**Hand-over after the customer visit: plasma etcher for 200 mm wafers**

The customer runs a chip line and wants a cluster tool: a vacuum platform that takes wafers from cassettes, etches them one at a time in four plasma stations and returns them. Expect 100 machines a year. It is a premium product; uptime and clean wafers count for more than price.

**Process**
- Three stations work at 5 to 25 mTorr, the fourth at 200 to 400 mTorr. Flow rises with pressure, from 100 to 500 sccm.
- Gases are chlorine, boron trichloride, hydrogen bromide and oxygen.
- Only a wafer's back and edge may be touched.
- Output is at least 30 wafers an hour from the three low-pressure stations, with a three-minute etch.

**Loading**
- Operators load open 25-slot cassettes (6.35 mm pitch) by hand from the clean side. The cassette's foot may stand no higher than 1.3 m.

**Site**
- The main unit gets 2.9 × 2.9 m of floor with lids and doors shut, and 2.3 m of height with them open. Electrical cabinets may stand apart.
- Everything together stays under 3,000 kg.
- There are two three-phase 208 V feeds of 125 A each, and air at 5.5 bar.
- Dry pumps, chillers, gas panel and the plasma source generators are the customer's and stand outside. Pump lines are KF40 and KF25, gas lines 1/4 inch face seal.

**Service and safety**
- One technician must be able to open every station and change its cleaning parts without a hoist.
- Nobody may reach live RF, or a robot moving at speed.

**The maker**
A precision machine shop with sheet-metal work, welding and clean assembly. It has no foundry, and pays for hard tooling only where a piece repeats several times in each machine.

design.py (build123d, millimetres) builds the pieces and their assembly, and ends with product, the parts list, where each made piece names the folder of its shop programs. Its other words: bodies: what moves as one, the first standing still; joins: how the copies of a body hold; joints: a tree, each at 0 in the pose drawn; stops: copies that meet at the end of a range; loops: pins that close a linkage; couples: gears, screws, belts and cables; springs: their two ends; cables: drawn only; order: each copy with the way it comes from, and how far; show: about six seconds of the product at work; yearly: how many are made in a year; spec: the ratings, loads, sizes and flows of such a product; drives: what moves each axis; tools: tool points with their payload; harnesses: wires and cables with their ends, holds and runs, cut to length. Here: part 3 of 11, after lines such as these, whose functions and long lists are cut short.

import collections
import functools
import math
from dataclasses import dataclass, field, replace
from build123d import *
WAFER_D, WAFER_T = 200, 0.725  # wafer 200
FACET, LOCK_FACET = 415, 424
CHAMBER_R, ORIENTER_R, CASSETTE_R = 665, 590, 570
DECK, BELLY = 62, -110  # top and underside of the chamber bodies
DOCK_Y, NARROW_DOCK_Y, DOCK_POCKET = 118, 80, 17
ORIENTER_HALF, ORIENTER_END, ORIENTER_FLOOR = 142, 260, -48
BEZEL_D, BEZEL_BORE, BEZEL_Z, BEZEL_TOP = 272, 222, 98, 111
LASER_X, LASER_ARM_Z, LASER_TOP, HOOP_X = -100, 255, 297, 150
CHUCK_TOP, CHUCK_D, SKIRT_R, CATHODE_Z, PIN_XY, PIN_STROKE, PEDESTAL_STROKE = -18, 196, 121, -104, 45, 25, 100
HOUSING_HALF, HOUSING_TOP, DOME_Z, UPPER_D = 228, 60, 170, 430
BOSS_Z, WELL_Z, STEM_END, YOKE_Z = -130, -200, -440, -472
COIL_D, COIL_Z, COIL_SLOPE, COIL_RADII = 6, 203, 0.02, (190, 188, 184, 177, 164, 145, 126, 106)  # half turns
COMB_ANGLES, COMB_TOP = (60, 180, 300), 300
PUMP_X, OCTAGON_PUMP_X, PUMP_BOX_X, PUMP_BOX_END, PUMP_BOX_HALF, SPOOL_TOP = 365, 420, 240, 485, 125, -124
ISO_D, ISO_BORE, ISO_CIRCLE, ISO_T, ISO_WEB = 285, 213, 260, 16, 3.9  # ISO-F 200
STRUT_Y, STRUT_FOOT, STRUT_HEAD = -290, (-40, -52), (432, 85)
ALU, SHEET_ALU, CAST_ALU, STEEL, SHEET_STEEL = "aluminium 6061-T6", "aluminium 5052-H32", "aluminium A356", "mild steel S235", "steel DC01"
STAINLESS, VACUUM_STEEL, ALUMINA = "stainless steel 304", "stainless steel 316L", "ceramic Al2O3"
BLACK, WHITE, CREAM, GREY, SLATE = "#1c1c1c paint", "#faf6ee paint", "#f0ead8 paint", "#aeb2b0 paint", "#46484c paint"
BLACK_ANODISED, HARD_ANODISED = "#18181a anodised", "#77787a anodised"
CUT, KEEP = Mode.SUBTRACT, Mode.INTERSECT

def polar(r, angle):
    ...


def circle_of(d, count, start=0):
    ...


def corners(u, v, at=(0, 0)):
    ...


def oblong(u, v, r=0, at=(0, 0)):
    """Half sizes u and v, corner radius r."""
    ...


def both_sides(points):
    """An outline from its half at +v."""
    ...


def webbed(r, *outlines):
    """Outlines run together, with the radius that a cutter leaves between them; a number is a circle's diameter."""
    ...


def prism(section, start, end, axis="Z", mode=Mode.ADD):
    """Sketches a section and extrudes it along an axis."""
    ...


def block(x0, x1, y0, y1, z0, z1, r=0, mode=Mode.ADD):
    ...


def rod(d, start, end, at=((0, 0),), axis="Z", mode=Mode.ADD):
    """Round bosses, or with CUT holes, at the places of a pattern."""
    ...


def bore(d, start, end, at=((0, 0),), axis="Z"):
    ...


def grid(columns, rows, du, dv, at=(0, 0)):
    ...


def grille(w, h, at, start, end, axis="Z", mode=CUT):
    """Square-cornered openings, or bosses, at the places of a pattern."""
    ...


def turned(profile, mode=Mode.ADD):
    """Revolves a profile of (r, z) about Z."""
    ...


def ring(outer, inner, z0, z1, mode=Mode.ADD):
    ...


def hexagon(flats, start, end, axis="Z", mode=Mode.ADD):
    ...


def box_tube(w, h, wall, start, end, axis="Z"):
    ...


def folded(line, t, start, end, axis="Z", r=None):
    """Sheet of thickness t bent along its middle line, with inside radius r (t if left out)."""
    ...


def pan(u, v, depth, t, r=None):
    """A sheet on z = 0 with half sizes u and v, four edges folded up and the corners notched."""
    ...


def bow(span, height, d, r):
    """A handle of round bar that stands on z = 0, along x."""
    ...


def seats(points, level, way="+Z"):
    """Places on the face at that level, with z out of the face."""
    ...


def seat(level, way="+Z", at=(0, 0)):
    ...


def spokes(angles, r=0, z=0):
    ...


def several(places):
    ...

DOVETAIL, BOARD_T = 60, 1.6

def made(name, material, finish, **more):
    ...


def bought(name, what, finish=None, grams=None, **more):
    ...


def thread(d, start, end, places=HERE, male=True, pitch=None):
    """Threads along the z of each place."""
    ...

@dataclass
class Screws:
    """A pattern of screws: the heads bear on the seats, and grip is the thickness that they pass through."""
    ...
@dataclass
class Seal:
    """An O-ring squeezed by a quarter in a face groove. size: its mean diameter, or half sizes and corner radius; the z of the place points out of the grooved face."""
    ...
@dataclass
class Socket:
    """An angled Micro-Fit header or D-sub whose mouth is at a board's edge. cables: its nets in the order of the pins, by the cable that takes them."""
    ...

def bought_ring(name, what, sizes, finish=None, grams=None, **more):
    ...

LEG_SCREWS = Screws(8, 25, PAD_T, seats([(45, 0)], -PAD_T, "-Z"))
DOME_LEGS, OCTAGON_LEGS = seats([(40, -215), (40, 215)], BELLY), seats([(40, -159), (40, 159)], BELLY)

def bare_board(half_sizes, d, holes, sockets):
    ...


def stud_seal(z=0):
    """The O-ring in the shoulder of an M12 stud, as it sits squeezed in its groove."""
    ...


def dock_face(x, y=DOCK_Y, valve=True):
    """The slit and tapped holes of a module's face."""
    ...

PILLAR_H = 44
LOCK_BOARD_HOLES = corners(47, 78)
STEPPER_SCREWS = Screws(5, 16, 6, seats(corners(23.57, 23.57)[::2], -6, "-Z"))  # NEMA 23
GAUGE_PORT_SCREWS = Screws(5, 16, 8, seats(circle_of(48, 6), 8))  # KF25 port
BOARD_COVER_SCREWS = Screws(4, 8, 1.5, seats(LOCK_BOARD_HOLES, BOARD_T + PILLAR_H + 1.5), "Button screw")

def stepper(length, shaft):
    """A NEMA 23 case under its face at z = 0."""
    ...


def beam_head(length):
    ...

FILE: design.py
@bought("Mapping reflector", "glass corner cube in an M12 stud sealed by an FKM O-ring", "stainless steel", 40, threads=thread(12, 0, -12))
def make_mapping_reflector():
    with BuildPart() as part:
        beam_head(19)
    return part.part


@made("Gauge flange", STAINLESS, "stainless steel")
def make_gauge_flange():
    with BuildPart() as part:
        turned([(6, 0), (31, 0), (31, 7), (30, 8), (14, 8), (14, 14), (6, 14)])
        GAUGE_PORT_SCREWS.clear()
    return part.part


GAUGE_OUT, GAUGE_DROP = 48, 72


@bought("Lock gauge", "convection vacuum gauge tube with face-seal elbow, M12 stud sealed by an FKM O-ring", "polished stainless steel", 260, threads=thread(12, 14, 3))
def make_lock_gauge():
    with BuildPart() as part:
        rod(12, 3, 14)
        rod(20, 14, 18)
        stud_seal(14)
        rod(16, 18, GAUGE_OUT - 8)
        block(-8, 8, -14, 8, GAUGE_OUT - 9, GAUGE_OUT + 8, 3)
        with Locations((0, 0, GAUGE_OUT)):
            hexagon(19, -36, -14, "Y")
            rod(11, -GAUGE_DROP, -36, axis="Y")
        rod(28, -42, 42, [(-GAUGE_DROP, GAUGE_OUT)], "X")
        bore(5, 3, GAUGE_OUT)
    return part.part


@bought("Gauge plug", "push-on plug of the convection gauge", "#1450b4 plastic", 30, material="PA6")
def make_gauge_plug():
    with BuildPart() as part:
        turned([(14, 34), (16, 34), (18.5, 52), (18.5, 80, 3), (5, 80), (4, 88), (0, 88), (0, 42), (14, 42)])
    return part.part


# A lock's board also serves the orienter beside it.
LOCK_BOARD = (53, 84)
LOCK_SOCKETS = {
    "J1": Socket((-LOCK_BOARD[0], 24), 180, {"rack": "24V_IN GND PRESSURE GND MAP CASSETTE LASER_ON SLIT_PERMIT DOOR_PERMIT DOOR_SHUT DOOR_OPEN SLIT_SHUT SLIT_OPEN HOME HOOP_UP CLOCK START VIDEO"}),
    "J2": Socket((LOCK_BOARD[0], 40), 0, {"gauge": "FILAMENT GND AMBIENT GND"}),
    "J3": Socket((LOCK_BOARD[0], -10), 0, {"mapping": "+24V GND MAP", "cassette": "+24V GND CASSETTE"}),
    "J4": Socket((LOCK_BOARD[0], -42), 0, {"laser": "+5V LASER"}),
    "J5": Socket((-LOCK_BOARD[0], -42), 180, {"door": "+24V DOOR_SHUT DOOR_OPEN", "slit": "+24V SLIT_SHUT SLIT_OPEN", "home": "+24V GND HOME", "hoop": "+24V HOOP_UP", "edge": "+12V GND CLOCK START VIDEO"}),
}


@made("Lock board", "FR4", "green")
def make_lock_board():
    with BuildPart() as part:
        bare_board(LOCK_BOARD, 4.5, LOCK_BOARD_HOLES, LOCK_SOCKETS)
    return part.part


@made("Board cover", SHEET_ALU, BLACK)
def make_board_cover():
    top = BOARD_T + PILLAR_H + 0.75
    with BuildPart() as part:
        with Locations(seat(top + 0.75, "-Z")):
            pan(60, 93, 31, 1.5, 2)
        for u, v, at in ((21, 11, (-4, 62)), (20, 3, (-22, 44)), (6, 3, (-16, -6)), (8, 6, (-30, -24)), (9, 6, (-2, -26))):
            prism(oblong(u, v, 2, at), top - 1, top + 1, mode=CUT)
        BOARD_COVER_SCREWS.clear()
    return part.part


# ---------------------------------------------------------------- orienters
ORIENTER_WINDOW_D, ORIENTER_WINDOW_T, CUSHION_T = 240, 19, 2  # 1 bar puts 4.5 MPa on the quartz
ORIENTER_WINDOW_Z = BEZEL_Z - 0.85 * CUSHION_T - ORIENTER_WINDOW_T
ORIENTER_FACE, ORIENTER_SEAT, ORIENTER_UNDER = FACET - ORIENTER_R, DECK - 12, ORIENTER_FLOOR - 10
ORIENTER_LID_SEAL = Seal((164, 122, 120), 3, seat(ORIENTER_SEAT, at=(42, 0)))
ORIENTER_WINDOW_SEAL = Seal(231, 3, seat(ORIENTER_WINDOW_Z))
SPINDLE_SEAL = Seal(48, 3, seat(0, "-Z"))
SPINDLE_Z = ORIENTER_FLOOR - 18
BEZEL_SCREWS = Screws(4, 16, 8, seats(circle_of(254, 12), BEZEL_Z + 8))
ORIENTER_LID_SCREWS = Screws(5, 16, 6, seats([(200, -100), (200, 100)], ORIENTER_SEAT + 6))
LASER_FOOT_SCREWS = Screws(5, 16, 8, seats([(-158, -35), (-158, 35)], DECK + 8))
LASER_ARM_SCREW = Screws(6, 50, 34, [seat(LASER_ARM_Z + 34, at=(-157, 0))])
CHUCK_DISC_SCREW = Screws(4, 16, 6, [seat(CHUCK_TOP - 5)], "Vented screw")
LIFTER_SCREW = Screws(4, 12, 5, [seat(17)], "Vented screw")
BEZEL_HANDLES = seats([(0, -116), (0, 116)], BEZEL_TOP)


def orienter_lid_plan(gap=0):
    half = BEZEL_D / 2 + gap
    return both_sides([(-half, half, half), (218 + gap, half, 30 + gap)])


@made("Orienter body", ALU, "aluminium")
def make_orienter_body():
    with BuildPart() as part:
        prism(both_sides([(ORIENTER_FACE, ORIENTER_HALF), (ORIENTER_END - 22, ORIENTER_HALF), (ORIENTER_END, ORIENTER_HALF - 22)]), BELLY, DECK)
        prism(orienter_lid_plan(0.5), ORIENTER_SEAT, DECK, mode=CUT)
        prism(oblong(157, 115, 113, (42, 0)), ORIENTER_FLOOR, DECK, mode=CUT)
        block(-135, 225, -115, 115, BELLY, SPINDLE_Z, 25, CUT)
        bore(44, SPINDLE_Z, ORIENTER_UNDER, [(HOOP_X, 0)])
        bore(20, ORIENTER_UNDER, ORIENTER_FLOOR, [(HOOP_X, 0)])
        bore(38.2, SPINDLE_Z, ORIENTER_FLOOR)
        bore(12, SPINDLE_Z, ORIENTER_FLOOR, [(LASER_X, 0)])
        dock_face(ORIENTER_FACE, NARROW_DOCK_Y, valve=False)
        ORIENTER_LID_SEAL.groove()
        SPINDLE_SEAL.groove(seat(SPINDLE_Z))
        STEPPER_SCREWS.at(seat(SPINDLE_Z)).tap()
        ORIENTER_LID_SCREWS.tap()
        LASER_FOOT_SCREWS.tap()
        bore(9, DECK - 12, DECK, [(230, -62), (230, 62)])
        bore(5, DECK - 12, DECK, [(230, y) for y in (-118, -19, 19, 118)])
        bore(5, -ORIENTER_HALF, 10 - ORIENTER_HALF, grid(4, 1, 40, 0, (160, 30)), "Y")
    return part.part


@made("Orienter lid", ALU, "aluminium")
def make_orienter_lid():
    with BuildPart() as part:
        prism(orienter_lid_plan(), ORIENTER_SEAT, DECK)
        rod(BEZEL_D, DECK, BEZEL_Z)
        bore(BEZEL_BORE, ORIENTER_SEAT, BEZEL_Z)
        bore(ORIENTER_WINDOW_D + 1, ORIENTER_WINDOW_Z, BEZEL_Z)
        ORIENTER_WINDOW_SEAL.groove()
        BEZEL_SCREWS.tap()
        ORIENTER_LID_SCREWS.clear(sunk=6)
        bore(5, DECK - 7, DECK, both_sides([(75, 128), (128, 124), (172, 124), (204, 6), (209, 72)]))
    return part.part


@made("Orienter window", "quartz glass", "clear")
def make_orienter_window():
    with BuildPart() as part:
        rod(ORIENTER_WINDOW_D, 0, ORIENTER_WINDOW_T)
    return part.part


@made("Window cushion", "silicone", "#d8d8d4 rubber")
def make_window_cushion():  # it keeps the bezel off the quartz
    with BuildPart() as part:
        ring(ORIENTER_WINDOW_D, ORIENTER_WINDOW_D - 14, 0, CUSHION_T)
    return part.part


@made("Orienter bezel", ALU, "aluminium")
def make_orienter_bezel():
    with BuildPart() as part:
        turned([(BEZEL_BORE / 2, BEZEL_Z), (BEZEL_D / 2, BEZEL_Z), (BEZEL_D / 2, BEZEL_TOP - 1), (BEZEL_D / 2 - 1, BEZEL_TOP), (BEZEL_BORE / 2 + 3, BEZEL_TOP), (BEZEL_BORE / 2, BEZEL_TOP - 3)])
        BEZEL_SCREWS.clear(sunk=5)
        with Locations(*BEZEL_HANDLES):
            bore(5, BEZEL_Z - BEZEL_TOP, 0, [(-51, 0), (51, 0)])
        bore(5, BEZEL_Z, BEZEL_TOP, circle_of(250, 4, 45))  # for jacking screws
    return part.part


@made("Laser post", ALU, BLACK_ANODISED)
def make_laser_post():
    with BuildPart() as part:
        prism([(-45, DECK), (45, DECK), (45, DECK + 8), (24, DECK + 8, 6.5), (24, LASER_ARM_Z), (-24, LASER_ARM_Z), (-24, DECK + 8, 6.5), (-45, DECK + 8)], -173, -141, "X")
        LASER_FOOT_SCREWS.clear()
        LASER_ARM_SCREW.tap()
    return part.part


@made("Laser arm", ALU, BLACK_ANODISED)
def make_laser_arm():
    with BuildPart() as part:
        prism(both_sides([(-190, 24, 2), (LASER_X + 24, 24, 24)]), LASER_ARM_Z - 3, LASER_TOP)
        chamfer(part.edges().group_by(Axis.Z)[-1], 1)
        block(-173.05, -140.95, -25, 25, LASER_ARM_Z - 3, LASER_ARM_Z, mode=CUT)
        bore(20, LASER_ARM_Z - 3, LASER_ARM_Z + 16, [(LASER_X, 0)])
        LASER_ARM_SCREW.clear(sunk=8)
        for flank_holes in ((-24, -18), (18, 24)):
            bore(3, *flank_holes, grid(2, 1, 50, 0, (-150, LASER_ARM_Z + 10)), "Y")
    return part.part


@bought("Laser", "line laser module 670 nm 1 mW with collimator, 5 V", BLACK_ANODISED, 380, threads=thread(20, 0, 14))
def make_laser():
    with BuildPart() as part:
        turned([(0, 14), (10, 14), (10, 0), (23, 0), (23, -120), (24, -120), (24, -139), (17, -139), (17, -135), (0, -135)])
    return part.part


@bought("Edge sensor", "line CCD sensor in a vacuum housing, M12 stud sealed by an FKM O-ring, 12 V 1 W", BLACK_ANODISED, 60, threads=thread(12, 0, -16))
def make_edge_sensor():
    with BuildPart() as part:
        block(-12, 12, -10, 10, 0, 18, 3)
        rod(12, -34, 0)
        stud_seal()
    return part.part


SPINDLE_MOTOR = "stepper motor NEMA 23, 0.5 N m, with ferrofluid vacuum feedthrough, FKM O-ring and captive screws, 24 V 20 W"


@bought("Spindle motor", SPINDLE_MOTOR, BLACK, 800, threads=STEPPER_SCREWS.shanks())
def make_spindle_motor():
    with BuildPart() as part:
        stepper(85, 12)
        SPINDLE_SEAL.supplied()
    return part.part


@bought("Spindle motor shaft", SPINDLE_MOTOR, "stainless steel", 58, threads=CHUCK_DISC_SCREW.at(seat(-SPINDLE_Z)).threads())
def make_spindle_motor_shaft():
    with BuildPart() as part:
        rod(11.98, -30, CHUCK_TOP - 11 - SPINDLE_Z)
        chamfer(part.edges().sort_by(Axis.Z)[-1], 0.5)
        CHUCK_DISC_SCREW.at(seat(-SPINDLE_Z)).tap()
    return part.part

@made("Orienter chuck", ALU, "aluminium")
def make_orienter_chuck():
    with BuildPart() as part:
        turned([(0, CHUCK_TOP), (85, CHUCK_TOP), (85, CHUCK_TOP - 5), (13, CHUCK_TOP - 5, 2), (13, CHUCK_TOP - 22), (6, CHUCK_TOP - 22), (6, CHUCK_TOP - 11), (0, CHUCK_TOP - 11)])
        bore(42, CHUCK_TOP - 5, CHUCK_TOP, circle_of(108, 6))
        CHUCK_DISC_SCREW.clear(sunk=5)
    return part.part


@made("Lift hoop", ALU, "aluminium")
def make_lift_hoop():
    z = ORIENTER_UNDER + 12
    with BuildPart() as part:
        ring(206, 178, z, z + 5)
        block(-110, -74, -110, 110, z, z + 5, mode=CUT)
        block(95, HOOP_X + 12, -14, 14, z, z + 5, 5)
        fillet([edge for edge in part.edges().filter_by(Axis.Z) if 95 < edge.center().X < 110], 7)
        rod(8, z + 5, CHUCK_TOP - 1, circle_of(188, 4, 45))
        LIFTER_SCREW.at(Pos(HOOP_X, 0, ORIENTER_UNDER)).clear()
    return part.part


LIFT_CYLINDER = f"bellows-sealed single-acting air cylinder 20 x {PIN_STROKE}, return spring 40 to 55 N, non-rotating rod, sealed M20 nose, with two reed switches"


@bought("Lift cylinder", LIFT_CYLINDER, "aluminium", 240, threads=thread(20, 0, 9))
def make_lift_cylinder():
    with BuildPart() as part:
        turned([(0, -85), (18, -85), (18, 0), (10, 0), (10, 9), (5.05, 9), (5.05, PIN_STROKE - 54), (10, PIN_STROKE - 54), (10, -60), (0, -60)])
    return part.part


@bought("Lift cylinder rod", LIFT_CYLINDER, "stainless steel", 50, threads=LIFTER_SCREW.threads())
def make_lift_cylinder_rod():
    with BuildPart() as part:
        turned([(0, -60), (9.95, -60), (9.95, -54), (5, -54), (5, 12), (0, 12)])
        LIFTER_SCREW.tap()
    return part.part


# ---------------------------------------------------------------- cathode and chuck of all four chambers
CHAMBER_FACE = FACET - CHAMBER_R
PUCK_Z, STEP_Z, PLATE_Z, INSULATOR_Z = CHUCK_TOP - 2, CHUCK_TOP - 16, CHUCK_TOP - 26, CHUCK_TOP - 38
CHANNEL_Z, CHANNEL_R, WAY_D, GASKET_Z, GASKET_T = PLATE_Z + 2, 82, 6.4, CATHODE_Z + 10, 1.5
GASKET_GAP = 0.72 * GASKET_T
LIFT_PINS = corners(PIN_XY, PIN_XY)
HELIUM_RINGS, HELIUM_Z = (48, 110, 180), CHUCK_TOP - 0.1
FEEDS = dict(zip(("helium", "water in", "bias", "water out"), circle_of(HELIUM_RINGS[0], 4)))  # they rise between the spider's arms
CHUCK_SCREWS = Screws(5, 25, 16, seats(circle_of(222, 3, 30), PLATE_Z + 4), "PEEK screw")


SLEEVE_D, SLEEVES, SLEEVE_TOP = 13, [*LIFT_PINS, FEEDS["helium"]], PUCK_Z - 0.05
# The puck is a Johnsen-Rahbek dielectric, 2 thick, of alumina that titania makes leak a little. Its metallised back is the electrode, which conductive silicone joins to the cooling plate; metal and bond end 2 short of the rim
# and outside the insulator's five sleeves, which are sealed to the puck with plain silicone. No gas behind the wafer meets live metal.
# The charge creeps to its face, and 500 V hold the wafer with some 40 Torr against 8 of helium.
@made("Chuck puck", ALUMINA, "#d8d2c4 ceramic")
def make_chuck_puck():  # wafer chuck 200
    with BuildPart() as part:
        rod(CHUCK_D, PUCK_Z, CHUCK_TOP)
        bore(4, PUCK_Z, CHUCK_TOP, LIFT_PINS)
        bore(1, PUCK_Z, CHUCK_TOP, [FEEDS["helium"]])
        for d in HELIUM_RINGS:  # these spread it behind the wafer
            ring(d + 3, d - 3, HELIUM_Z, CHUCK_TOP, CUT)
        with Locations(*spokes(range(0, 360, 60))):
            block(HELIUM_RINGS[0] / 2, HELIUM_RINGS[-1] / 2, -1.5, 1.5, HELIUM_Z, CHUCK_TOP, mode=CUT)
    return part.part


@made("Cooling plate", ALU, HARD_ANODISED)
def make_cooling_plate():  # the water goes out along one spoke, both ways round the ring and back along the other
    with BuildPart() as part:
        turned([(0, CHANNEL_Z), (120, CHANNEL_Z), (120, STEP_Z), (CHUCK_D / 2, STEP_Z), (CHUCK_D / 2, PUCK_Z), (0, PUCK_Z)])
        ring(2 * CHANNEL_R + 10, 2 * CHANNEL_R - 10, CHANNEL_Z, CHANNEL_Z + 10, CUT)
        with Locations(*spokes((90, 270))):
            block(18, CHANNEL_R + 2, -5, 5, CHANNEL_Z, CHANNEL_Z + 10, 5, CUT)
        bore(SLEEVE_D + 1, CHANNEL_Z, PUCK_Z, SLEEVES)
        bore(4, CHANNEL_Z, CHANNEL_Z + 15, [FEEDS["bias"]])  # the socket of the bias plug, left bare
        CHUCK_SCREWS.clear(sunk=6)
    return part.part


@made("Channel lid", "aluminium 3003 brazing sheet", HARD_ANODISED)
def make_channel_lid():
    with BuildPart() as part:
        rod(240, PLATE_Z, CHANNEL_Z)
        bore(SLEEVE_D + 1, PLATE_Z, CHANNEL_Z, SLEEVES)
        bore(WAY_D, PLATE_Z, CHANNEL_Z, FEEDS.values())
        CHUCK_SCREWS.clear()
    return part.part


@made("Cathode insulator", ALUMINA, "#f0ead8 ceramic")
def make_cathode_insulator():  # its legs lead the feeds through the vacuum, and press into a gasket at each end
    with BuildPart() as part:
        rod(250, INSULATOR_Z, PLATE_Z)
        ring(67, 29, PLATE_Z - GASKET_T - 0.2, PLATE_Z, CUT)
        rod(13, GASKET_Z + GASKET_GAP, PLATE_Z - GASKET_GAP, FEEDS.values())
        rod(SLEEVE_D, PLATE_Z - GASKET_GAP, SLEEVE_TOP, SLEEVES)  # these line the live plate's holes, potted in silicone
        bore(WAY_D, GASKET_Z, SLEEVE_TOP, FEEDS.values())
        bore(5, INSULATOR_Z, SLEEVE_TOP, LIFT_PINS)
        with Locations(*CHUCK_SCREWS.seats):  # wide, for the scatter of firing
            bore(7, -CHUCK_SCREWS.grip, 0)
    return part.part


@made("Feed gasket", "rubber FKM", "black rubber")
def make_feed_gasket():
    with BuildPart() as part:
        ring(66, 30, GASKET_Z, GASKET_Z + GASKET_T)
        bore(WAY_D, GASKET_Z, GASKET_Z + GASKET_T, FEEDS.values())
    return part.part


@made("Plate gasket", "rubber FKM", "black rubber")
def make_plate_gasket():  # it seals the water and the bias plug under the cooling plate; the helium's sleeve passes through
    with BuildPart() as part:
        ring(66, 30, PLATE_Z - GASKET_T, PLATE_Z)
        bore(WAY_D, PLATE_Z - GASKET_T, PLATE_Z, FEEDS.values())
        bore(SLEEVE_D + 0.2, PLATE_Z - GASKET_T, PLATE_Z, [FEEDS["helium"]])
    return part.part


@bought("Helium break", "alumina arc suppressor 6.3 x 72 with 19 capillaries of 0.5", "#f0ead8 ceramic", 8, material=ALUMINA)
def make_helium_break():  # it fills the helium's way from earth to the puck, and leaves no room for a discharge
    foot = GASKET_Z + 2
    with BuildPart() as part:
        rod(WAY_D - 0.1, foot, PUCK_Z)
        bore(0.5, foot, PUCK_Z, [(0, 0), *circle_of(2.2, 6), *circle_of(4.4, 12)])
        bore(5.2, PUCK_Z - 0.3, PUCK_Z)
    return part.part


BIAS_PLUG, BIAS_PLUG_TAIL = seat(CATHODE_Z, at=FEEDS["bias"]), -30


@bought("Bias plug", "RF power plug 4 mm with louvred contact band, 3 kV 50 A, in a PTFE sleeve on an M8 screen termination for RG393", "silver", 30, threads=thread(8, 0, 9))
def make_bias_plug():  # the screen returns the RF from the cathode's body; the chuck lifts off the pin
    sleeve = PLATE_Z - CATHODE_Z
    with BuildPart() as part:
        turned([(0, BIAS_PLUG_TAIL), (5.5, BIAS_PLUG_TAIL), (5.5, -8), (4, -8), (4, 9), (3.1, 9), (3.1, sleeve), (1.98, sleeve), (1.98, sleeve + 14, 1), (0, sleeve + 14)])
        hexagon(10, -8, 0)
    return part.part


@made("Edge ring", ALUMINA, "#f0ead8 ceramic")
def make_edge_ring():  # wafer pocket 200; its skirt covers the live rim of the cooling plate
    with BuildPart() as part:
        turned([(CHUCK_D / 2 + 0.25, STEP_Z), (SKIRT_R, STEP_Z), (SKIRT_R, PLATE_Z + 0.5), (130, PLATE_Z + 0.5), (130, CHUCK_TOP + 1), (WAFER_D / 2 + 0.5, CHUCK_TOP + 1), (WAFER_D / 2 + 0.5, CHUCK_TOP - 0.2), (CHUCK_D / 2 + 0.25, CHUCK_TOP - 0.2)])
    return part.part


@made("Pin spider", ALU, "aluminium")
def make_pin_spider():
    with BuildPart() as part:
        with Locations(*spokes((45, 135))):
            prism(oblong(71, 7, 6), 12, 17)
        bore(3, 12, 17, LIFT_PINS)
        LIFTER_SCREW.clear()
    return part.part


@made("Lift pin", ALUMINA, "#f0ead8 ceramic")
def make_lift_pin():
    with BuildPart() as part:
        rod(2.96, 0, CHUCK_TOP - 1 - CATHODE_Z - 12)
    return part.part


def cathode_room():
    """The spider's room, the lift cylinder's thread, the feeds and the chuck's tapped holes.

    The feeds are tapped M8, for the bias plug and for the hoses' sealed push-in studs, 11 across with an inside hexagon.
    All lines are fitted on the bench, and lowered through the stem with the pedestal.
    """
    bore(156, GASKET_Z, INSULATOR_Z)
    bore(20, CATHODE_Z, GASKET_Z)
    bore(8, CATHODE_Z, GASKET_Z, FEEDS.values())
    CHUCK_SCREWS.tap()


# ---------------------------------------------------------------- dome chambers
PORT_Z, NOZZLE_Z, CLAMP_TOP, GAS_RING_R, NOZZLE_ANGLES = 115, 132, DOME_Z + 22, 186, (60, 135, 225, 300)
DOME_R, DOME_RIM, DOME_RIM_T, COMB_FOOT, FAN_Z, FAN_RIVETS = 180, 188, 14, CLAMP_TOP - 4, COMB_TOP + 3, corners(52.5, 52.5)
LATCH_BLOCK_FOOT, LATCH_BLOCK_TOP, LATCH_BAR_FOOT = -146, -86, -74
COVER_SWITCH = Pos(526, 0, LATCH_BLOCK_FOOT)
NOZZLE_R, NOZZLE_SHANK = 4.97, (6, 39)
NOZZLES = [p * Rot(0, -45, 0) for p in spokes(NOZZLE_ANGLES, GAS_RING_R, NOZZLE_Z)]  # they point up into the dome
GAS_INLET = Rot(0, 0, NOZZLE_ANGLES[-1]) * seat(UPPER_D / 2 - 3, "+X", (0, 100))
GAUGE_BLOCK, SERVICE_DOOR = Pos(140, -HOUSING_HALF, -62), seat(PUMP_BOX_END, "+X", (0, -38))
DOOR_HANDLES = [Pos(x, 0, 20) * Rot(0, 0, 90) for x in (-88, 88)]
HOUSING_SEAL, GAS_RING_SEAL, DOME_SEAL = Seal(354, 4, seat(HOUSING_TOP)), Seal(387, 3, seat(HOUSING_TOP)), Seal(354, 4, seat(DOME_Z))
PUMP_PORT_SEAL = Seal((98, 43, 28), 4, seat(PUMP_BOX_X, "+X", (0, PORT_Z)))
SERVICE_SEAL = Seal((68, 46, 26), 3, SERVICE_DOOR)
WELL_TOP_SEAL, WELL_FOOT_SEAL = Seal(138, 3, seat(BOSS_Z)), Seal(138, 3, seat(WELL_Z))
STEM_SEAL = Seal(78, 3, seat(CATHODE_Z))
GAUGE_BLOCK_SEAL = Seal(28, 3, seat(0, "+Y"))

GAUGE_TAP, GAUGE_TAP_D = (205, -60), 10.5  # the gauges' way rises here to the mouth of the pump port, above the shelf
GAUGE_TAP_SEAL = Seal(18, 3, seat(HOUSING_TOP, at=GAUGE_TAP))
ENDPOINT_ANGLE, WALL_PROBE = 52, seat(150, "+Y", (200, PORT_Z))
ENDPOINT_PORT = Rot(0, 0, ENDPOINT_ANGLE) * seat(UPPER_D / 2 - 3, "+X", (0, 120))  # it looks across the plasma, 38 over the raised wafer
WALL_JACKET_R, WALL_PORT_X = 196, (-65, -25)
WALL_PORTS = seats([(x, BELLY + 13) for x in WALL_PORT_X], HOUSING_HALF, "+Y")
SHIELD_TOP, SHIELD_SLOT, RF_GASKET_T = HOUSING_TOP + 4, (305, PUMP_BOX_HALF + 9), 3
EXHAUST_AT, INTAKE_AT = (420, 190), (385, -197)  # on either side of the pump box, so the air must go round the dome
SHIELD_WAYS = {"gas": (155, -HOUSING_HALF - 6), "fan": (-15, -HOUSING_HALF - 5), "fibre": polar(294, ENDPOINT_ANGLE)}
HOUSING_SCREWS = Screws(10, 120, DOME_Z - 12 - HOUSING_TOP, seats([polar(203, a) for a in (35, 145, 215, 325)], DOME_Z - 12), "Tensile screw")
DOME_SCREWS = Screws(6, 35, CLAMP_TOP - DOME_Z, seats(circle_of(406, 3, 45), CLAMP_TOP))
SHIELD_SCREWS = Screws(6, 16, SHIELD_TOP - HOUSING_TOP, seats([(170, -190), (170, 190)], SHIELD_TOP))
# A turbo rotor that seizes gives 20 kN m for some 10 ms. The pump box's class 10.9 M12 then pull 35 kN each and the elbow's 44 (they yield at 79), the housings' class 12.9 M10 take 25 kN of shear (37),
# and the dock's class 10.9 M10 pull 39 kN (proof load 48). From there the cluster turns as one on its twelve legs, with 3 kN on the outermost.
PUMP_BOX_SCREWS = Screws(12, 45, 20, seats(corners(138, 35, (0, PORT_Z)), PUMP_BOX_X + 20, "+X"), "Strong screw")
MATCH_SCREWS = Screws(6, 16, 5, seats([(PUMP_X, -117), (PUMP_X, 117)], DOME_Z + 5))
SERVICE_SCREWS = Screws(8, 35, 20, seats([(-108, 0), (108, 0)], 20), "Bolt")
LATCH_FACE, HEATER_AT, SIGHT_AT = 535, (-44, 28), (48, 28)
LATCH_BLOCK_SCREWS = Screws(6, 50, 38, seats([(-40, -116), (40, -116)], PUMP_BOX_END + 38, "+X"))
TOGGLE_SCREWS = Screws(6, 16, 3, seats(corners(16, 17, (0, -113)), LATCH_FACE + 3, "+X"))
STEM_SCREWS = Screws(5, 16, 10, seats(circle_of(102, 4), GASKET_Z), "Vented screw")
YOKE_SCREWS = Screws(8, 100, BOSS_Z - WELL_Z + 18, seats(corners(52, 70), WELL_Z - 18, "-Z"))
PEDESTAL_DRIVE_SCREWS = Screws(6, 16, 10, seats([(-45, 0), (45, 0)], YOKE_Z - 10, "-Z"))
GAUGE_BLOCK_SCREWS = Screws(6, 25, 12, seats([(-30, 0), (0, 30)], -12, "-Y"))
SPOOL_SCREWS = Screws(16, 40, 12, seats(corners(102, 102), -12, "-Z"), "Bolt")
STAND_H, GENERATOR_H, GENERATOR_INLET, GENERATOR_OUTLET = 140, 420, (-60, 60), (-90, 90)
GENERATOR_SCREWS = Screws(6, 10, 3, seats([(-125, 0), (125, 0)], STAND_H + 3))
SUPPLY_SCREWS = Screws(6, 35, 25, seats([(-100, 320), (-100, 450)], 142, "+X"))


def stud_port(places, depth, spot=0):
    """Tapped M12 for a sealed stud and drilled on; spot: the diameter of its spot face on a curved wall."""
    with Locations(*several(places)):
        bore(12, -18, 0)
        bore(8.5, -depth, 0)
        if spot:
            bore(spot, 0, 5)


def wall_jacket(width):
    """The outline of the water channel round the housing's foot, from one port to the other"""
    start, end = (math.degrees(math.acos(x / WALL_JACKET_R)) for x in WALL_PORT_X)
    return Wire([Edge.make_three_point_arc(*(polar(WALL_JACKET_R, angle) for angle in (start, 270, end)))]).offset_2d(width / 2)


@made("Lower housing", ALU, "aluminium", inside=HARD_ANODISED)
def make_lower_housing():
    way = Vector(*GAUGE_TAP, GAUGE_BLOCK.position.Z) - GAUGE_BLOCK.position
    with BuildPart() as part:
        prism(both_sides([(CHAMBER_FACE, 150), (-90, HOUSING_HALF), (165, HOUSING_HALF), (225, 140)]), BELLY, HOUSING_TOP)
        rod(360, BOSS_Z, BELLY)
        bore(330, BELLY + 2, HOUSING_TOP)
        bore(124, BOSS_Z, BELLY + 2)
        dock_face(CHAMBER_FACE)
        HOUSING_SEAL.groove()
        GAS_RING_SEAL.groove()
        GAUGE_TAP_SEAL.groove()
        prism(wall_jacket(11), BELLY, BELLY + 20, mode=CUT)
        prism(wall_jacket(15), BELLY, BELLY + 2, mode=CUT)
        for port, x in zip(WALL_PORTS, WALL_PORT_X):
            with Locations(port):  # for a hose stud
                bore(8, -12, 0)
                bore(6.5, math.sqrt(WALL_JACKET_R**2 - x**2) - HOUSING_HALF, 0)
        HOUSING_SCREWS.tap()
        SHIELD_SCREWS.tap()
        YOKE_SCREWS.tap()
        LEG_SCREWS.at(DOME_LEGS).tap()
        GAUGE_BLOCK_SCREWS.at(GAUGE_BLOCK).tap()
        with Locations(Plane(GAUGE_BLOCK.position, z_dir=way)):
            bore(14, -5, way.length + 12)
        bore(GAUGE_TAP_D, GAUGE_BLOCK.position.Z - 10, HOUSING_TOP, [GAUGE_TAP])
        bore(8, -HOUSING_HALF, 18 - HOUSING_HALF, [STRUT_FOOT], "Y")
    return part.part


@made("Wall jacket cover", ALU, "aluminium")
def make_wall_jacket_cover():  # 4 l/min behind it carry 1.5 kW from walls and dome at a rise of 6 K
    with BuildPart() as part:
        prism(wall_jacket(14.8), BELLY, BELLY + 2)
    return part.part


@made("Upper housing", ALU, HARD_ANODISED)
def make_upper_housing():  # the pedestal rises against its shelf
    with BuildPart() as part:
        prism(webbed(20, UPPER_D, both_sides([(100, 150), (PUMP_BOX_X, 150)])), HOUSING_TOP, DOME_Z)
        bore(272, HOUSING_TOP, DOME_Z)
        bore(340, HOUSING_TOP + 10, DOME_Z)
        prism(oblong(90, 35, 20, (0, PORT_Z)), 100, PUMP_BOX_X, "X", CUT)
        ring(2 * GAS_RING_R + 5, 2 * GAS_RING_R - 5, HOUSING_TOP, HOUSING_TOP + 4, CUT)  # the gas goes round here, and up to each nozzle
        bore(4.8, HOUSING_TOP, NOZZLE_Z, [polar(GAS_RING_R, angle) for angle in NOZZLE_ANGLES])
        with Locations(*NOZZLES):
            turned([(0, 35), (5, 35), (5, 6), (3.5, 6), (3.5, -5), (0, -7.1)], CUT)
        with Locations(GAS_INLET):
            turned([(0, 5), (12, 5), (12, 0), (6, 0), (6, -16), (2, -16), (2, -27), (0, -27)], CUT)
        DOME_SEAL.groove()
        PUMP_PORT_SEAL.groove()
        bore(GAUGE_TAP_D, HOUSING_TOP, PORT_Z, [GAUGE_TAP])
        stud_port(ENDPOINT_PORT, 45, 24)
        with Locations(WALL_PROBE):
            bore(8, -14, 0)
        HOUSING_SCREWS.clear(sunk=12)
        DOME_SCREWS.tap()
        PUMP_BOX_SCREWS.tap()
    return part.part


@bought("Wall probe", "Pt100 probe with a 110 C cut-out switch, M8 stud", "stainless steel", 30, threads=thread(8, 0, -10))
def make_wall_probe():  # the chiller holds the wall by it, and its switch locks out the RF
    with BuildPart() as part:
        turned([(0, -10), (4, -10), (4, 6), (6, 6), (6, 18, 1), (0, 18)])
        hexagon(14, 0, 6)
    return part.part


@made("Gas nozzle", ALUMINA, "#f0ead8 ceramic")
def make_gas_nozzle():
    start, end = NOZZLE_SHANK
    with BuildPart() as part:
        turned([(1, start), (NOZZLE_R, start), (NOZZLE_R, end), (2.5, end + 5), (1, end + 5)])
    return part.part


FACE_SEAL_D, FACE_SEAL_PITCH, FACE_SEAL_BORE, FACE_SEAL_TIP, GAS_NUT_H = 14.29, 1.411, 4.6, 22.7, 20.6  # face seal 1/4
GAS_NUT = seat(FACE_SEAL_TIP - 12)


@bought("Gas fitting", "face seal 1/4 male connector with sealed M12 stud, 316L", "stainless steel", 45, material=VACUUM_STEEL, threads=thread(12, 0, -10) + thread(FACE_SEAL_D, 7, 17.9, pitch=FACE_SEAL_PITCH))
def make_gas_fitting():
    r, nose, face = FACE_SEAL_D / 2, FACE_SEAL_TIP - 4.8, FACE_SEAL_TIP - 0.4
    with BuildPart() as part:
        turned([(0, -10), (6, -10), (6, 0), (r, 0), (r, nose), (6.1, nose), (6.1, face), (4.6, face), (4.1, FACE_SEAL_TIP), (3.75, FACE_SEAL_TIP), (3.25, face), (0, face)])
        hexagon(17, 0, 7)
        bore(FACE_SEAL_BORE, -10, FACE_SEAL_TIP)
    return part.part


@bought("Gas nut", "face seal 1/4 female hose end with gland and nickel gasket, 316L", "stainless steel", 35, material=VACUUM_STEEL, threads=thread(FACE_SEAL_D, 0, 11, male=False, pitch=FACE_SEAL_PITCH))
def make_gas_nut():
    with BuildPart() as part:
        hexagon(19.05, 0, GAS_NUT_H)
        bore(FACE_SEAL_D, 0, FACE_SEAL_TIP - GAS_NUT.position.Z)
        bore(FACE_SEAL_BORE, 0, GAS_NUT_H)
    return part.part


@made("Dome", ALUMINA, "#f0ead8 ceramic")
def make_dome():
    with BuildPart() as part:
        turned([(170, 0), (DOME_RIM, 0), (DOME_RIM, DOME_RIM_T), (DOME_R, DOME_RIM_T), (DOME_R, 66, 55), (80, 108, 300), (0, 108), (0, 98), (78, 98, 290), (170, 59.4, 45)])
    return part.part


@made("Dome clamp", "PEI", "#b8842c plastic")
def make_dome_clamp():  # it centres the dome on its seal
    seat_r, shoulder = DOME_RIM + 0.1, DOME_Z + DOME_RIM_T
    with BuildPart() as part:
        turned([(seat_r, DOME_Z), (UPPER_D / 2, DOME_Z), (UPPER_D / 2, CLAMP_TOP), (182.5, CLAMP_TOP), (182.5, shoulder), (seat_r, shoulder)])
        DOME_SCREWS.clear()
        with Locations(*spokes(COMB_ANGLES)):
            block(170, UPPER_D, -5.05, 5.05, COMB_FOOT, CLAMP_TOP, mode=CUT)
    return part.part


def coil_path():
    """Half turns that climb the dome, each tighter than the last."""
    edges, x, z = [], COIL_RADII[0], COIL_Z
    for k, r in enumerate(COIL_RADII):
        side, rise = (-1) ** k, math.pi * r * COIL_SLOPE
        edges.append(Pos(x - side * r, 0, z) * Rot(0, 0, 180 * k) * Edge.make_helix(2 * rise, rise, r))
        x, z = x - 2 * side * r, z + rise
    return Wire(edges)


@made("Source coil", "copper", "silver")
def make_source_coil():
    path = coil_path()
    with BuildPart() as part:
        sweep(Face(Wire.make_circle(COIL_D / 2, Plane(path @ 0, z_dir=path % 0))), path, is_frenet=True)
    return part.part


def coil_comb(angle):
    """A support whose slots drop over the turns where they cross it."""
    path = Rot(0, 0, -angle) * coil_path()
    points = [edge @ (k / 360) for edge in path.edges() for k in range(361)]
    turns = [(round(a.X, 1), round(a.Z, 1)) for a, b in zip(points, points[1:]) if a.Y < 0 <= b.Y and a.X > 0 and (b - a).length < 5]
    prism([(184, COMB_FOOT), (212, COMB_FOOT), (202, 250), (140, COMB_TOP), (88, COMB_TOP), (88, 276), (150, 252, 20), (174, 236, 20), (184, 214, 20)], -5, 5, "Y")
    for r, z in turns:
        half = COIL_D / 2 + 0.8
        prism([(r - half, COMB_FOOT), (r + half, COMB_FOOT), (r + half, z + half - 0.55, half), (r - half, z + half - 0.55, half)], -5, 5, "Y", CUT)
        if r > 180:  # on the steep flank the inner cheek would be a knife edge
            block(r - 18, r, -5, 5, COMB_FOOT, z + 2, mode=CUT)


@made("First coil comb", "PEI", "#b8842c plastic")
def make_first_coil_comb():
    with BuildPart() as part:
        coil_comb(COMB_ANGLES[0])
    return part.part


@made("Second coil comb", "PEI", "#b8842c plastic")
def make_second_coil_comb():
    with BuildPart() as part:
        coil_comb(COMB_ANGLES[1])
    return part.part


@made("Third coil comb", "PEI", "#b8842c plastic")
def make_third_coil_comb():
    with BuildPart() as part:
        coil_comb(COMB_ANGLES[2])
    return part.part


@made("Fan plate", "PC V0", "grey plastic")
def make_fan_plate():  # metal here would short the coil's field
    with BuildPart() as part:
        ring(240, 114, COMB_TOP, FAN_Z)
        bore(4.5, COMB_TOP, FAN_Z, FAN_RIVETS)
    return part.part


def vanes(count, hub, tip, chord, z):
    """The slanted blades of a fan or of a turbine stage."""
    with Locations(*[p * Rot(40, 0, 0) for p in spokes([360 * k / count for k in range(count)], z=z)]):
        block(hub, tip, -chord / 2, chord / 2, -0.6, 0.6)


def axial_fan(z, grip):
    """It stands on z, riveted through a plate of that thickness."""
    prism(oblong(60, 60, 6), z, z + 25)
    ring(114, 44, z, z + 25, CUT)
    with Locations(*spokes((0, 90))):
        block(-58, 58, -3, 3, z, z + 4)
    vanes(7, 18, 54, 22, z + 15)
    with Locations(*seats(FAN_RIVETS, z - grip)):
        turned([(0, -5), (1.6, -5), (2.7, -0.05), (2.2, -0.05), (2.2, grip), (0, grip)])


@bought("Dome fan", "axial fan 120 x 25 with a two-pin header and four snap rivets, 24 V 6 W", "black plastic", 180, material="PBT-GF30")
def make_dome_fan():  # it blows down on dome and coil
    with BuildPart() as part:
        axial_fan(FAN_Z, FAN_Z - COMB_TOP)
    return part.part


@bought("Exhaust fan", "axial fan 120 x 25 with stall alarm and four snap rivets, 24 V 6 W", "black plastic", 180, material="PBT-GF30")
def make_exhaust_fan():  # 25 l/s through the slots carry 500 W out of the cover at a rise of 17 K
    with BuildPart() as part:
        axial_fan(0, SHIELD_TOP - HOUSING_TOP)
    return part.part


@made("Pump box", ALU, "aluminium", inside=HARD_ANODISED)
def make_pump_box():
    with BuildPart() as part:
        prism(both_sides([(PUMP_BOX_X, PUMP_BOX_HALF), (PUMP_BOX_END - 2, PUMP_BOX_HALF), (PUMP_BOX_END, PUMP_BOX_HALF - 2)]), SPOOL_TOP, DOME_Z)
        block(PUMP_BOX_X, PUMP_BOX_X + 20, -150, 150, HOUSING_TOP + 2, DOME_Z)
        bore(ISO_BORE, SPOOL_TOP, DOME_Z - 18, [(PUMP_X, 0)])
        prism(oblong(90, 35, 20, (0, PORT_Z)), PUMP_BOX_X, PUMP_X, "X", CUT)
        with Locations(SERVICE_DOOR):
            prism(oblong(60, 38, 20), -60, 0, mode=CUT)
        SERVICE_SEAL.groove()
        SERVICE_SCREWS.at(SERVICE_DOOR).tap()
        PUMP_BOX_SCREWS.clear()
        MATCH_SCREWS.tap()
        LATCH_BLOCK_SCREWS.tap()
        SPOOL_SCREWS.at(Pos(PUMP_X, 0, SPOOL_TOP)).tap()
    return part.part


@bought("Cover switch", "inductive safety switch, two channels, 1.5 mm range on any metal, long M8 barrel with lock nut, 24 V 0.5 W", "nickel", 22, threads=thread(8, 0, 30))
def make_cover_switch():  # it looks up at the latch bar's foot, 1 away: 0.7 of lift locks out the RF, with the band still on its gasket
    top = LATCH_BAR_FOOT - LATCH_BLOCK_FOOT - 1
    with BuildPart() as part:
        turned([(0, -9), (4, -9), (4, top, 0.5), (0, top)])
        hexagon(13, -4, 0)
    return part.part


@made("Service door", ALU, "aluminium")
def make_service_door():
    with BuildPart() as part:
        prism(oblong(122, 64, 16), 0, 20)
        chamfer(part.edges().group_by(Axis.Z)[-1], 2)
        bore(12, 0, 20, [HEATER_AT, SIGHT_AT])
        SERVICE_SCREWS.clear()
        with Locations(*DOOR_HANDLES):
            bore(5, -11, 0, [(-51, 0), (51, 0)])
    return part.part


@bought("Endpoint window", "sapphire viewport with fibre collimator, M12 stud sealed by an FKM O-ring", "stainless steel", 60, threads=thread(12, 0, -12))
def make_endpoint_window():
    with BuildPart() as part:
        gauge_stub()
        hexagon(22, 3, 10)
        turned([(0, 10), (8, 10), (8, 30), (4, 32), (0, 32)])
    return part.part


@bought("Sight port", "sapphire sight glass in its screwed ring, M12 stud sealed by an FKM O-ring", "aluminium", 30, threads=thread(12, 0, -12))
def make_sight_port():
    with BuildPart() as part:
        turned([(0, -12), (6, -12), (6, 0), (21, 0), (21, 6), (11, 6), (11, 3), (0, 3)])
        stud_seal()
        bore(7, -12, 0)
        rod(5.5, 6, 9, circle_of(32, 4, 45))
    return part.part


@bought("Door heater", "self-limiting PTC heater with plug, sealed M12 stud, 80 C, 24 V 40 W", "#8a6a70 plastic", 60, threads=thread(12, 0, -12))
def make_door_heater():  # it keeps deposits off the service door
    with BuildPart() as part:
        turned([(0, -12), (6, -12), (6, 0), (17, 0), (17, 10), (10, 10), (10, 34), (4, 36), (0, 36)])
    return part.part


@made("Latch block", ALU, "aluminium")
def make_latch_block():
    shoulder = -108
    with BuildPart() as part:
        prism([(-52, LATCH_BLOCK_FOOT, 3), (52, LATCH_BLOCK_FOOT, 3), (52, shoulder, 3), (26, shoulder, 6.5), (26, LATCH_BLOCK_TOP, 3),
               (-26, LATCH_BLOCK_TOP, 3), (-26, shoulder, 6.5), (-52, shoulder, 3)], PUMP_BOX_END, LATCH_FACE, "X")
        block(PUMP_BOX_END, PUMP_BOX_END + 24, -52, 52, shoulder, 0, mode=CUT)  # it reaches up past the service door
        LATCH_BLOCK_SCREWS.clear(sunk=12)
        TOGGLE_SCREWS.tap()
        with Locations(COVER_SWITCH):
            bore(8, 0, 16)
            bore(8.5, 16, LATCH_BLOCK_TOP - LATCH_BLOCK_FOOT)
    return part.part


# The latch holds the cover down. Shut, its bail pulls 1.5 inside the lever's pivot, and so draws the lever's heel onto the base.
TOGGLE_LATCH = "pull-action toggle latch 3000 N with U bolt, red grip and captive screws"
BAIL_X, BAIL_D, BAIL_Z, BAIL_TOP, TOGGLE_OPEN, BAIL_OPEN = 552, 6, -143, -53, 50, 70
TOGGLE_PIVOT, BAIL_PIVOT = (BAIL_X + 1.5, -96), (BAIL_X, BAIL_Z)


@bought("Toggle base", TOGGLE_LATCH, "zinc steel", 110, threads=TOGGLE_SCREWS.shanks())
def make_toggle_base():
    x, z = TOGGLE_PIVOT
    with BuildPart() as part:
        prism(oblong(23, 25, 6, (0, -113)), LATCH_FACE, LATCH_FACE + 3, "X")
        prism([(LATCH_FACE, z - 24), (x + 8, z - 8, 8), (x + 8, z + 8, 8), (LATCH_FACE, z + 8)], -3, 3, "Y")
        rod(8, -9, 9, [TOGGLE_PIVOT], "Y")
        TOGGLE_SCREWS.captive()
    return part.part


@bought("Toggle lever", TOGGLE_LATCH, "red plastic", 150)
def make_toggle_lever():
    (x, z), heel = TOGGLE_PIVOT, LATCH_FACE + 3
    tail = [tuple(Vector(x, z) + Vector(heel - x, v).rotate(Axis.Z, -TOGGLE_OPEN))[:2] for v in (6, 0)]  # it lands on the base when the latch is open
    with BuildPart() as part:
        prism([*tail, (x - 9, z), (x - 9, -124), (heel, -129), (heel, -152, 8), (586, -176, 12), (590, -250, 6), (604, -250, 6), (606, -168, 20), (x + 12, -134, 15), (x + 9, z + 7, 8)], -7, 7, "Y")
        block(LATCH_FACE, x + 20, -3.1, 3.1, z - 24, z + 20, mode=CUT)
        bore(8.1, -7, 7, [TOGGLE_PIVOT, BAIL_PIVOT], "Y")
    return part.part


@bought("Toggle bail", TOGGLE_LATCH, "zinc steel", 70)
def make_toggle_bail():
    with BuildPart() as part:
        with Locations(Pos(BAIL_X, 0, BAIL_Z) * Rot(0, 0, 90)):
            bow(32, BAIL_TOP - BAIL_Z, BAIL_D, 7)
        rod(8, -8, 8, [BAIL_PIVOT], "Y")
        for s in (-1, 1):
            rod(14, s * 7.1, s * 23, [BAIL_PIVOT], "Y")
    return part.part


# The source's matching network. From the sensor, the load capacitor goes to earth; the match coil and the tuning capacitor lead on to the source coil.
# At 2 MHz the two coils, 6 and 0.7 uH, resonate with 950 pF, and 3500 pF of load turn the plasma's 8 ohms into 50.
MATCH_FRONT, MATCH_REAR, MATCH_HALF, MATCH_TOP, MATCH_T = PUMP_BOX_X + 5, PUMP_BOX_END - 5, 104, DOME_Z + 148, 3
MATCH_COIL_R, MATCH_COIL_PITCH, MATCH_COIL_TURNS, MATCH_COIL_START = 30, 16, 4.5, Vector(290, -50, 215)
MATCH_COIL_END = MATCH_COIL_START + (0, MATCH_COIL_PITCH * MATCH_COIL_TURNS, 2 * MATCH_COIL_R)
CAPACITORS = seats([(end.Y, end.Z) for end in (MATCH_COIL_START, MATCH_COIL_END)], MATCH_REAR - MATCH_T, "-X")
CAPACITOR_POST = MATCH_REAR - MATCH_T - MATCH_COIL_START.X
CAPACITOR_SCREWS = Screws(5, 8, 4, seats([(-40, 0), (40, 0)], 4))
MATCH_SENSOR, MATCH_JACKS = seat(MATCH_FRONT + MATCH_T, "+X", (80, 250)), {"power": 22, "match": -22}
MATCH_SENSOR_SCREWS = Screws(5, 8, 4, seats([(0, -53), (0, 53)], 4))
MATCH_OUTLET, MATCH_RETURN = seat(MATCH_FRONT, "-X", (40, 294)), Screws(6, 10, 0, [seat(MATCH_FRONT, "-X", (-30, COIL_Z))])


@made("Match case", SHEET_ALU, "aluminium", threads=thread(20, 0, -MATCH_T, MATCH_OUTLET, male=False))
def make_match_case():
    front, rear, floor = MATCH_FRONT + MATCH_T / 2, MATCH_REAR - MATCH_T / 2, DOME_Z + MATCH_T / 2
    with BuildPart() as part:
        folded([(front, MATCH_TOP - 2), (front, floor), (rear, floor), (rear, MATCH_TOP - 2)], MATCH_T, -MATCH_HALF, MATCH_HALF, "Y")
        block(MATCH_FRONT + 10, MATCH_REAR - 10, -PUMP_BOX_HALF, PUMP_BOX_HALF, DOME_Z, DOME_Z + MATCH_T, 4)
        with Locations(MATCH_OUTLET):
            bore(20, -MATCH_T, 0)
        for screws in (CAPACITOR_SCREWS.at(CAPACITORS), MATCH_SENSOR_SCREWS.at(MATCH_SENSOR), MATCH_RETURN):
            screws.tap()
        MATCH_SCREWS.clear()
    return part.part


@made("Match hood", SHEET_ALU, "aluminium")
def make_match_hood():
    side, foot = MATCH_HALF + 1.5, DOME_Z + MATCH_T + 1
    with BuildPart() as part:
        folded([(-PUMP_BOX_HALF, foot), (-side, foot), (-side, MATCH_TOP + 1), (side, MATCH_TOP + 1), (side, foot), (PUMP_BOX_HALF, foot)], 2, MATCH_FRONT, MATCH_REAR, "X")
        with Locations(*[(x, y) for x in range(285, 450, 14) for y in (-45, 45)]):
            prism(oblong(2, 35, 2), MATCH_TOP, MATCH_TOP + 2, mode=CUT)
        with Locations(MATCH_SENSOR):
            bore(26, 0, 40, [(y, 24) for y in MATCH_JACKS.values()], "X")
        MATCH_SCREWS.clear()
    return part.part


@bought("Vacuum capacitor", "variable vacuum capacitor 50 to 4000 pF, 5 kV 60 A, with its sealed stepper drive and captive screws, 24 V 10 W", "copper", 1900, material="copper", threads=CAPACITOR_SCREWS.shanks())
def make_vacuum_capacitor():
    with BuildPart() as part:
        prism(oblong(47, 23, 5), 0, 4)
        prism(oblong(21, 21, 4), 4, 42)
        turned([(0, 42), (14, 42), (14, 60), (32, 60, 3), (32, 78), (29, 78), (29, 118), (32, 118), (32, 140, 6), (5.5, 140), (5.5, CAPACITOR_POST + 3), (0, CAPACITOR_POST + 3)])
        bore(COIL_D + 0.7, CAPACITOR_POST - 0.3, CAPACITOR_POST + 3)  # solder cup
        CAPACITOR_SCREWS.captive()
    return part.part


@made("Match coil", "copper", "silver")
def make_match_coil():
    path = Edge.make_helix(MATCH_COIL_PITCH, MATCH_COIL_PITCH * MATCH_COIL_TURNS, MATCH_COIL_R)
    with BuildPart() as part:
        sweep(Face(Wire.make_circle(COIL_D / 2, Plane(path @ 0, z_dir=path % 0))), path, is_frenet=True)
    return part.part


@bought("Match sensor", "RF phase and magnitude detector with tuning controller, N jack and captive screws, 24 V 4 W", "nickel", 450, threads=MATCH_SENSOR_SCREWS.shanks())
def make_match_sensor():
    with BuildPart() as part:
        prism(oblong(22, 60, 4), 0, 4)
        prism(oblong(22, 46, 4), 4, 48)
        bore(20, 21, 22, [(y, 24) for y in MATCH_JACKS.values()], "X")
        rod(8, 48, 54, [(0, -30)])
        MATCH_SENSOR_SCREWS.captive()
    return part.part

@bought("RF feedthrough", "ceramic feedthrough M20, 7 kV 60 A", "#f0ead8 ceramic", 60, threads=thread(20, 0, -6))
def make_rf_feedthrough():
    with BuildPart() as part:
        turned([(0, -16), (4, -16), (4, -11), (8, -11), (8, -6), (10, -6), (10, 0), (14, 0), (14, 4), (9, 4), (8, 8), (4, 8), (4, 12), (0, 12)])
    return part.part


@made("Pedestal", ALU, HARD_ANODISED)
def make_pedestal():
    rim = HOUSING_TOP - PEDESTAL_STROKE
    with BuildPart() as part:
        turned([(0, CATHODE_Z), (132, CATHODE_Z), (147, CATHODE_Z + 15), (147, rim), (132, rim), (132, INSULATOR_Z), (0, INSULATOR_Z)])
        cathode_room()
        STEM_SCREWS.clear()
    return part.part


@made("Stem flange", VACUUM_STEEL, "stainless steel")
def make_stem_flange():
    with BuildPart() as part:
        ring(120, 60, CATHODE_Z - 14, CATHODE_Z)
        STEM_SEAL.groove()
        STEM_SCREWS.tap()
    return part.part


@made("Stem", VACUUM_STEEL, "stainless steel")
def make_stem():
    with BuildPart() as part:
        ring(69.9, 60, STEM_END + 16, CATHODE_Z - 14)
        prism(oblong(12.5, 23, 12.5, (0, STEM_END + 52.5)), -40, 40, "X", CUT)  # RF, helium, water and air go in here
    return part.part


@made("Stem plug", VACUUM_STEEL, "stainless steel")
def make_stem_plug():
    with BuildPart() as part:
        turned([(8, STEM_END), (34.5, STEM_END), (34.5, STEM_END + 16), (29.9, STEM_END + 16), (29.9, STEM_END + 20), (8, STEM_END + 20)])
    return part.part


HOSE_TIE_X, HOSE_TAB_Z, HOSE_BRACKET_T = 50, STEM_END + 30, 2


@made("Hose bracket", STAINLESS, "stainless steel")
def make_hose_bracket():  # the lines that ride with the stem are tied to its tabs
    floor, tab = STEM_END - HOSE_BRACKET_T / 2, HOSE_TAB_Z - HOSE_BRACKET_T / 2
    with BuildPart() as part:
        folded([(-HOSE_TIE_X - 10, tab), (-38, tab), (-38, floor), (38, floor), (38, tab), (HOSE_TIE_X + 10, tab)], HOSE_BRACKET_T, -14, 14, "Y")
        bore(17, floor - 1, STEM_END)
        grille(8, 20, corners(HOSE_TIE_X, 15), tab - 1, HOSE_TAB_Z)
    return part.part


STEM_BELLOWS, STEM_BELLOWS_D, STEM_BELLOWS_BORE = CATHODE_Z - 14 - WELL_Z - 6, 112, 84


@made("Stem bellows", VACUUM_STEEL, "stainless steel")
def make_stem_bellows():  # the envelope of its edge-welded diaphragms; one end is welded to the stem's flange, the other to the guide
    with BuildPart() as part:
        ring(STEM_BELLOWS_D, STEM_BELLOWS_BORE, 0, STEM_BELLOWS)
    return part.part


@made("Stem guide", VACUUM_STEEL, "stainless steel")
def make_stem_guide():
    with BuildPart() as part:
        turned([(36, WELL_Z + 6), (56, WELL_Z + 6), (56, WELL_Z), (100, WELL_Z), (100, WELL_Z - 12), (46, WELL_Z - 12), (46, WELL_Z - 60), (37.5, WELL_Z - 60), (37.5, WELL_Z), (36, WELL_Z)])
        WELL_FOOT_SEAL.groove()
        YOKE_SCREWS.clear()
    return part.part


bought_ring("Stem bush", "PTFE-lined wrapped bush 70x75x60", (75, 70, 60), "bronze", 250)


@made("Bellows well", ALU, "aluminium")
def make_bellows_well():
    with BuildPart() as part:
        ring(200, 124, WELL_Z, BOSS_Z)
        WELL_TOP_SEAL.groove()
        YOKE_SCREWS.clear()
    return part.part


@made("Drive yoke", STEEL, "zinc steel")
def make_drive_yoke():
    top = WELL_Z - 12
    with BuildPart() as part:
        with Locations(seat((top + YOKE_Z) / 2)):
            box_tube(180, top - YOKE_Z, 6, -64, 64, "X")
        bore(94, top - 6, top)
        bore(40, YOKE_Z, YOKE_Z + 6)
        YOKE_SCREWS.clear()
        PEDESTAL_DRIVE_SCREWS.tap()
    return part.part


PEDESTAL_DRIVE = f"electric ball screw cylinder, stroke {PEDESTAL_STROKE}, 2000 N, with brake, limit switches and captive screws, 24 V 120 W"


@bought("Pedestal drive", PEDESTAL_DRIVE, "aluminium", 4200, threads=PEDESTAL_DRIVE_SCREWS.shanks())
def make_pedestal_drive():
    with BuildPart() as part:
        block(-56, 56, -33, 33, YOKE_Z - 10, YOKE_Z, 6)
        prism(oblong(33, 33, 8), YOKE_Z - 210, YOKE_Z - 10)
        prism(oblong(28.5, 28.5, 4), YOKE_Z - 320, YOKE_Z - 210)
        rod(39.8, YOKE_Z, YOKE_Z + 5)
        bore(25.1, YOKE_Z - 160, YOKE_Z + 5)
        PEDESTAL_DRIVE_SCREWS.captive()
    return part.part
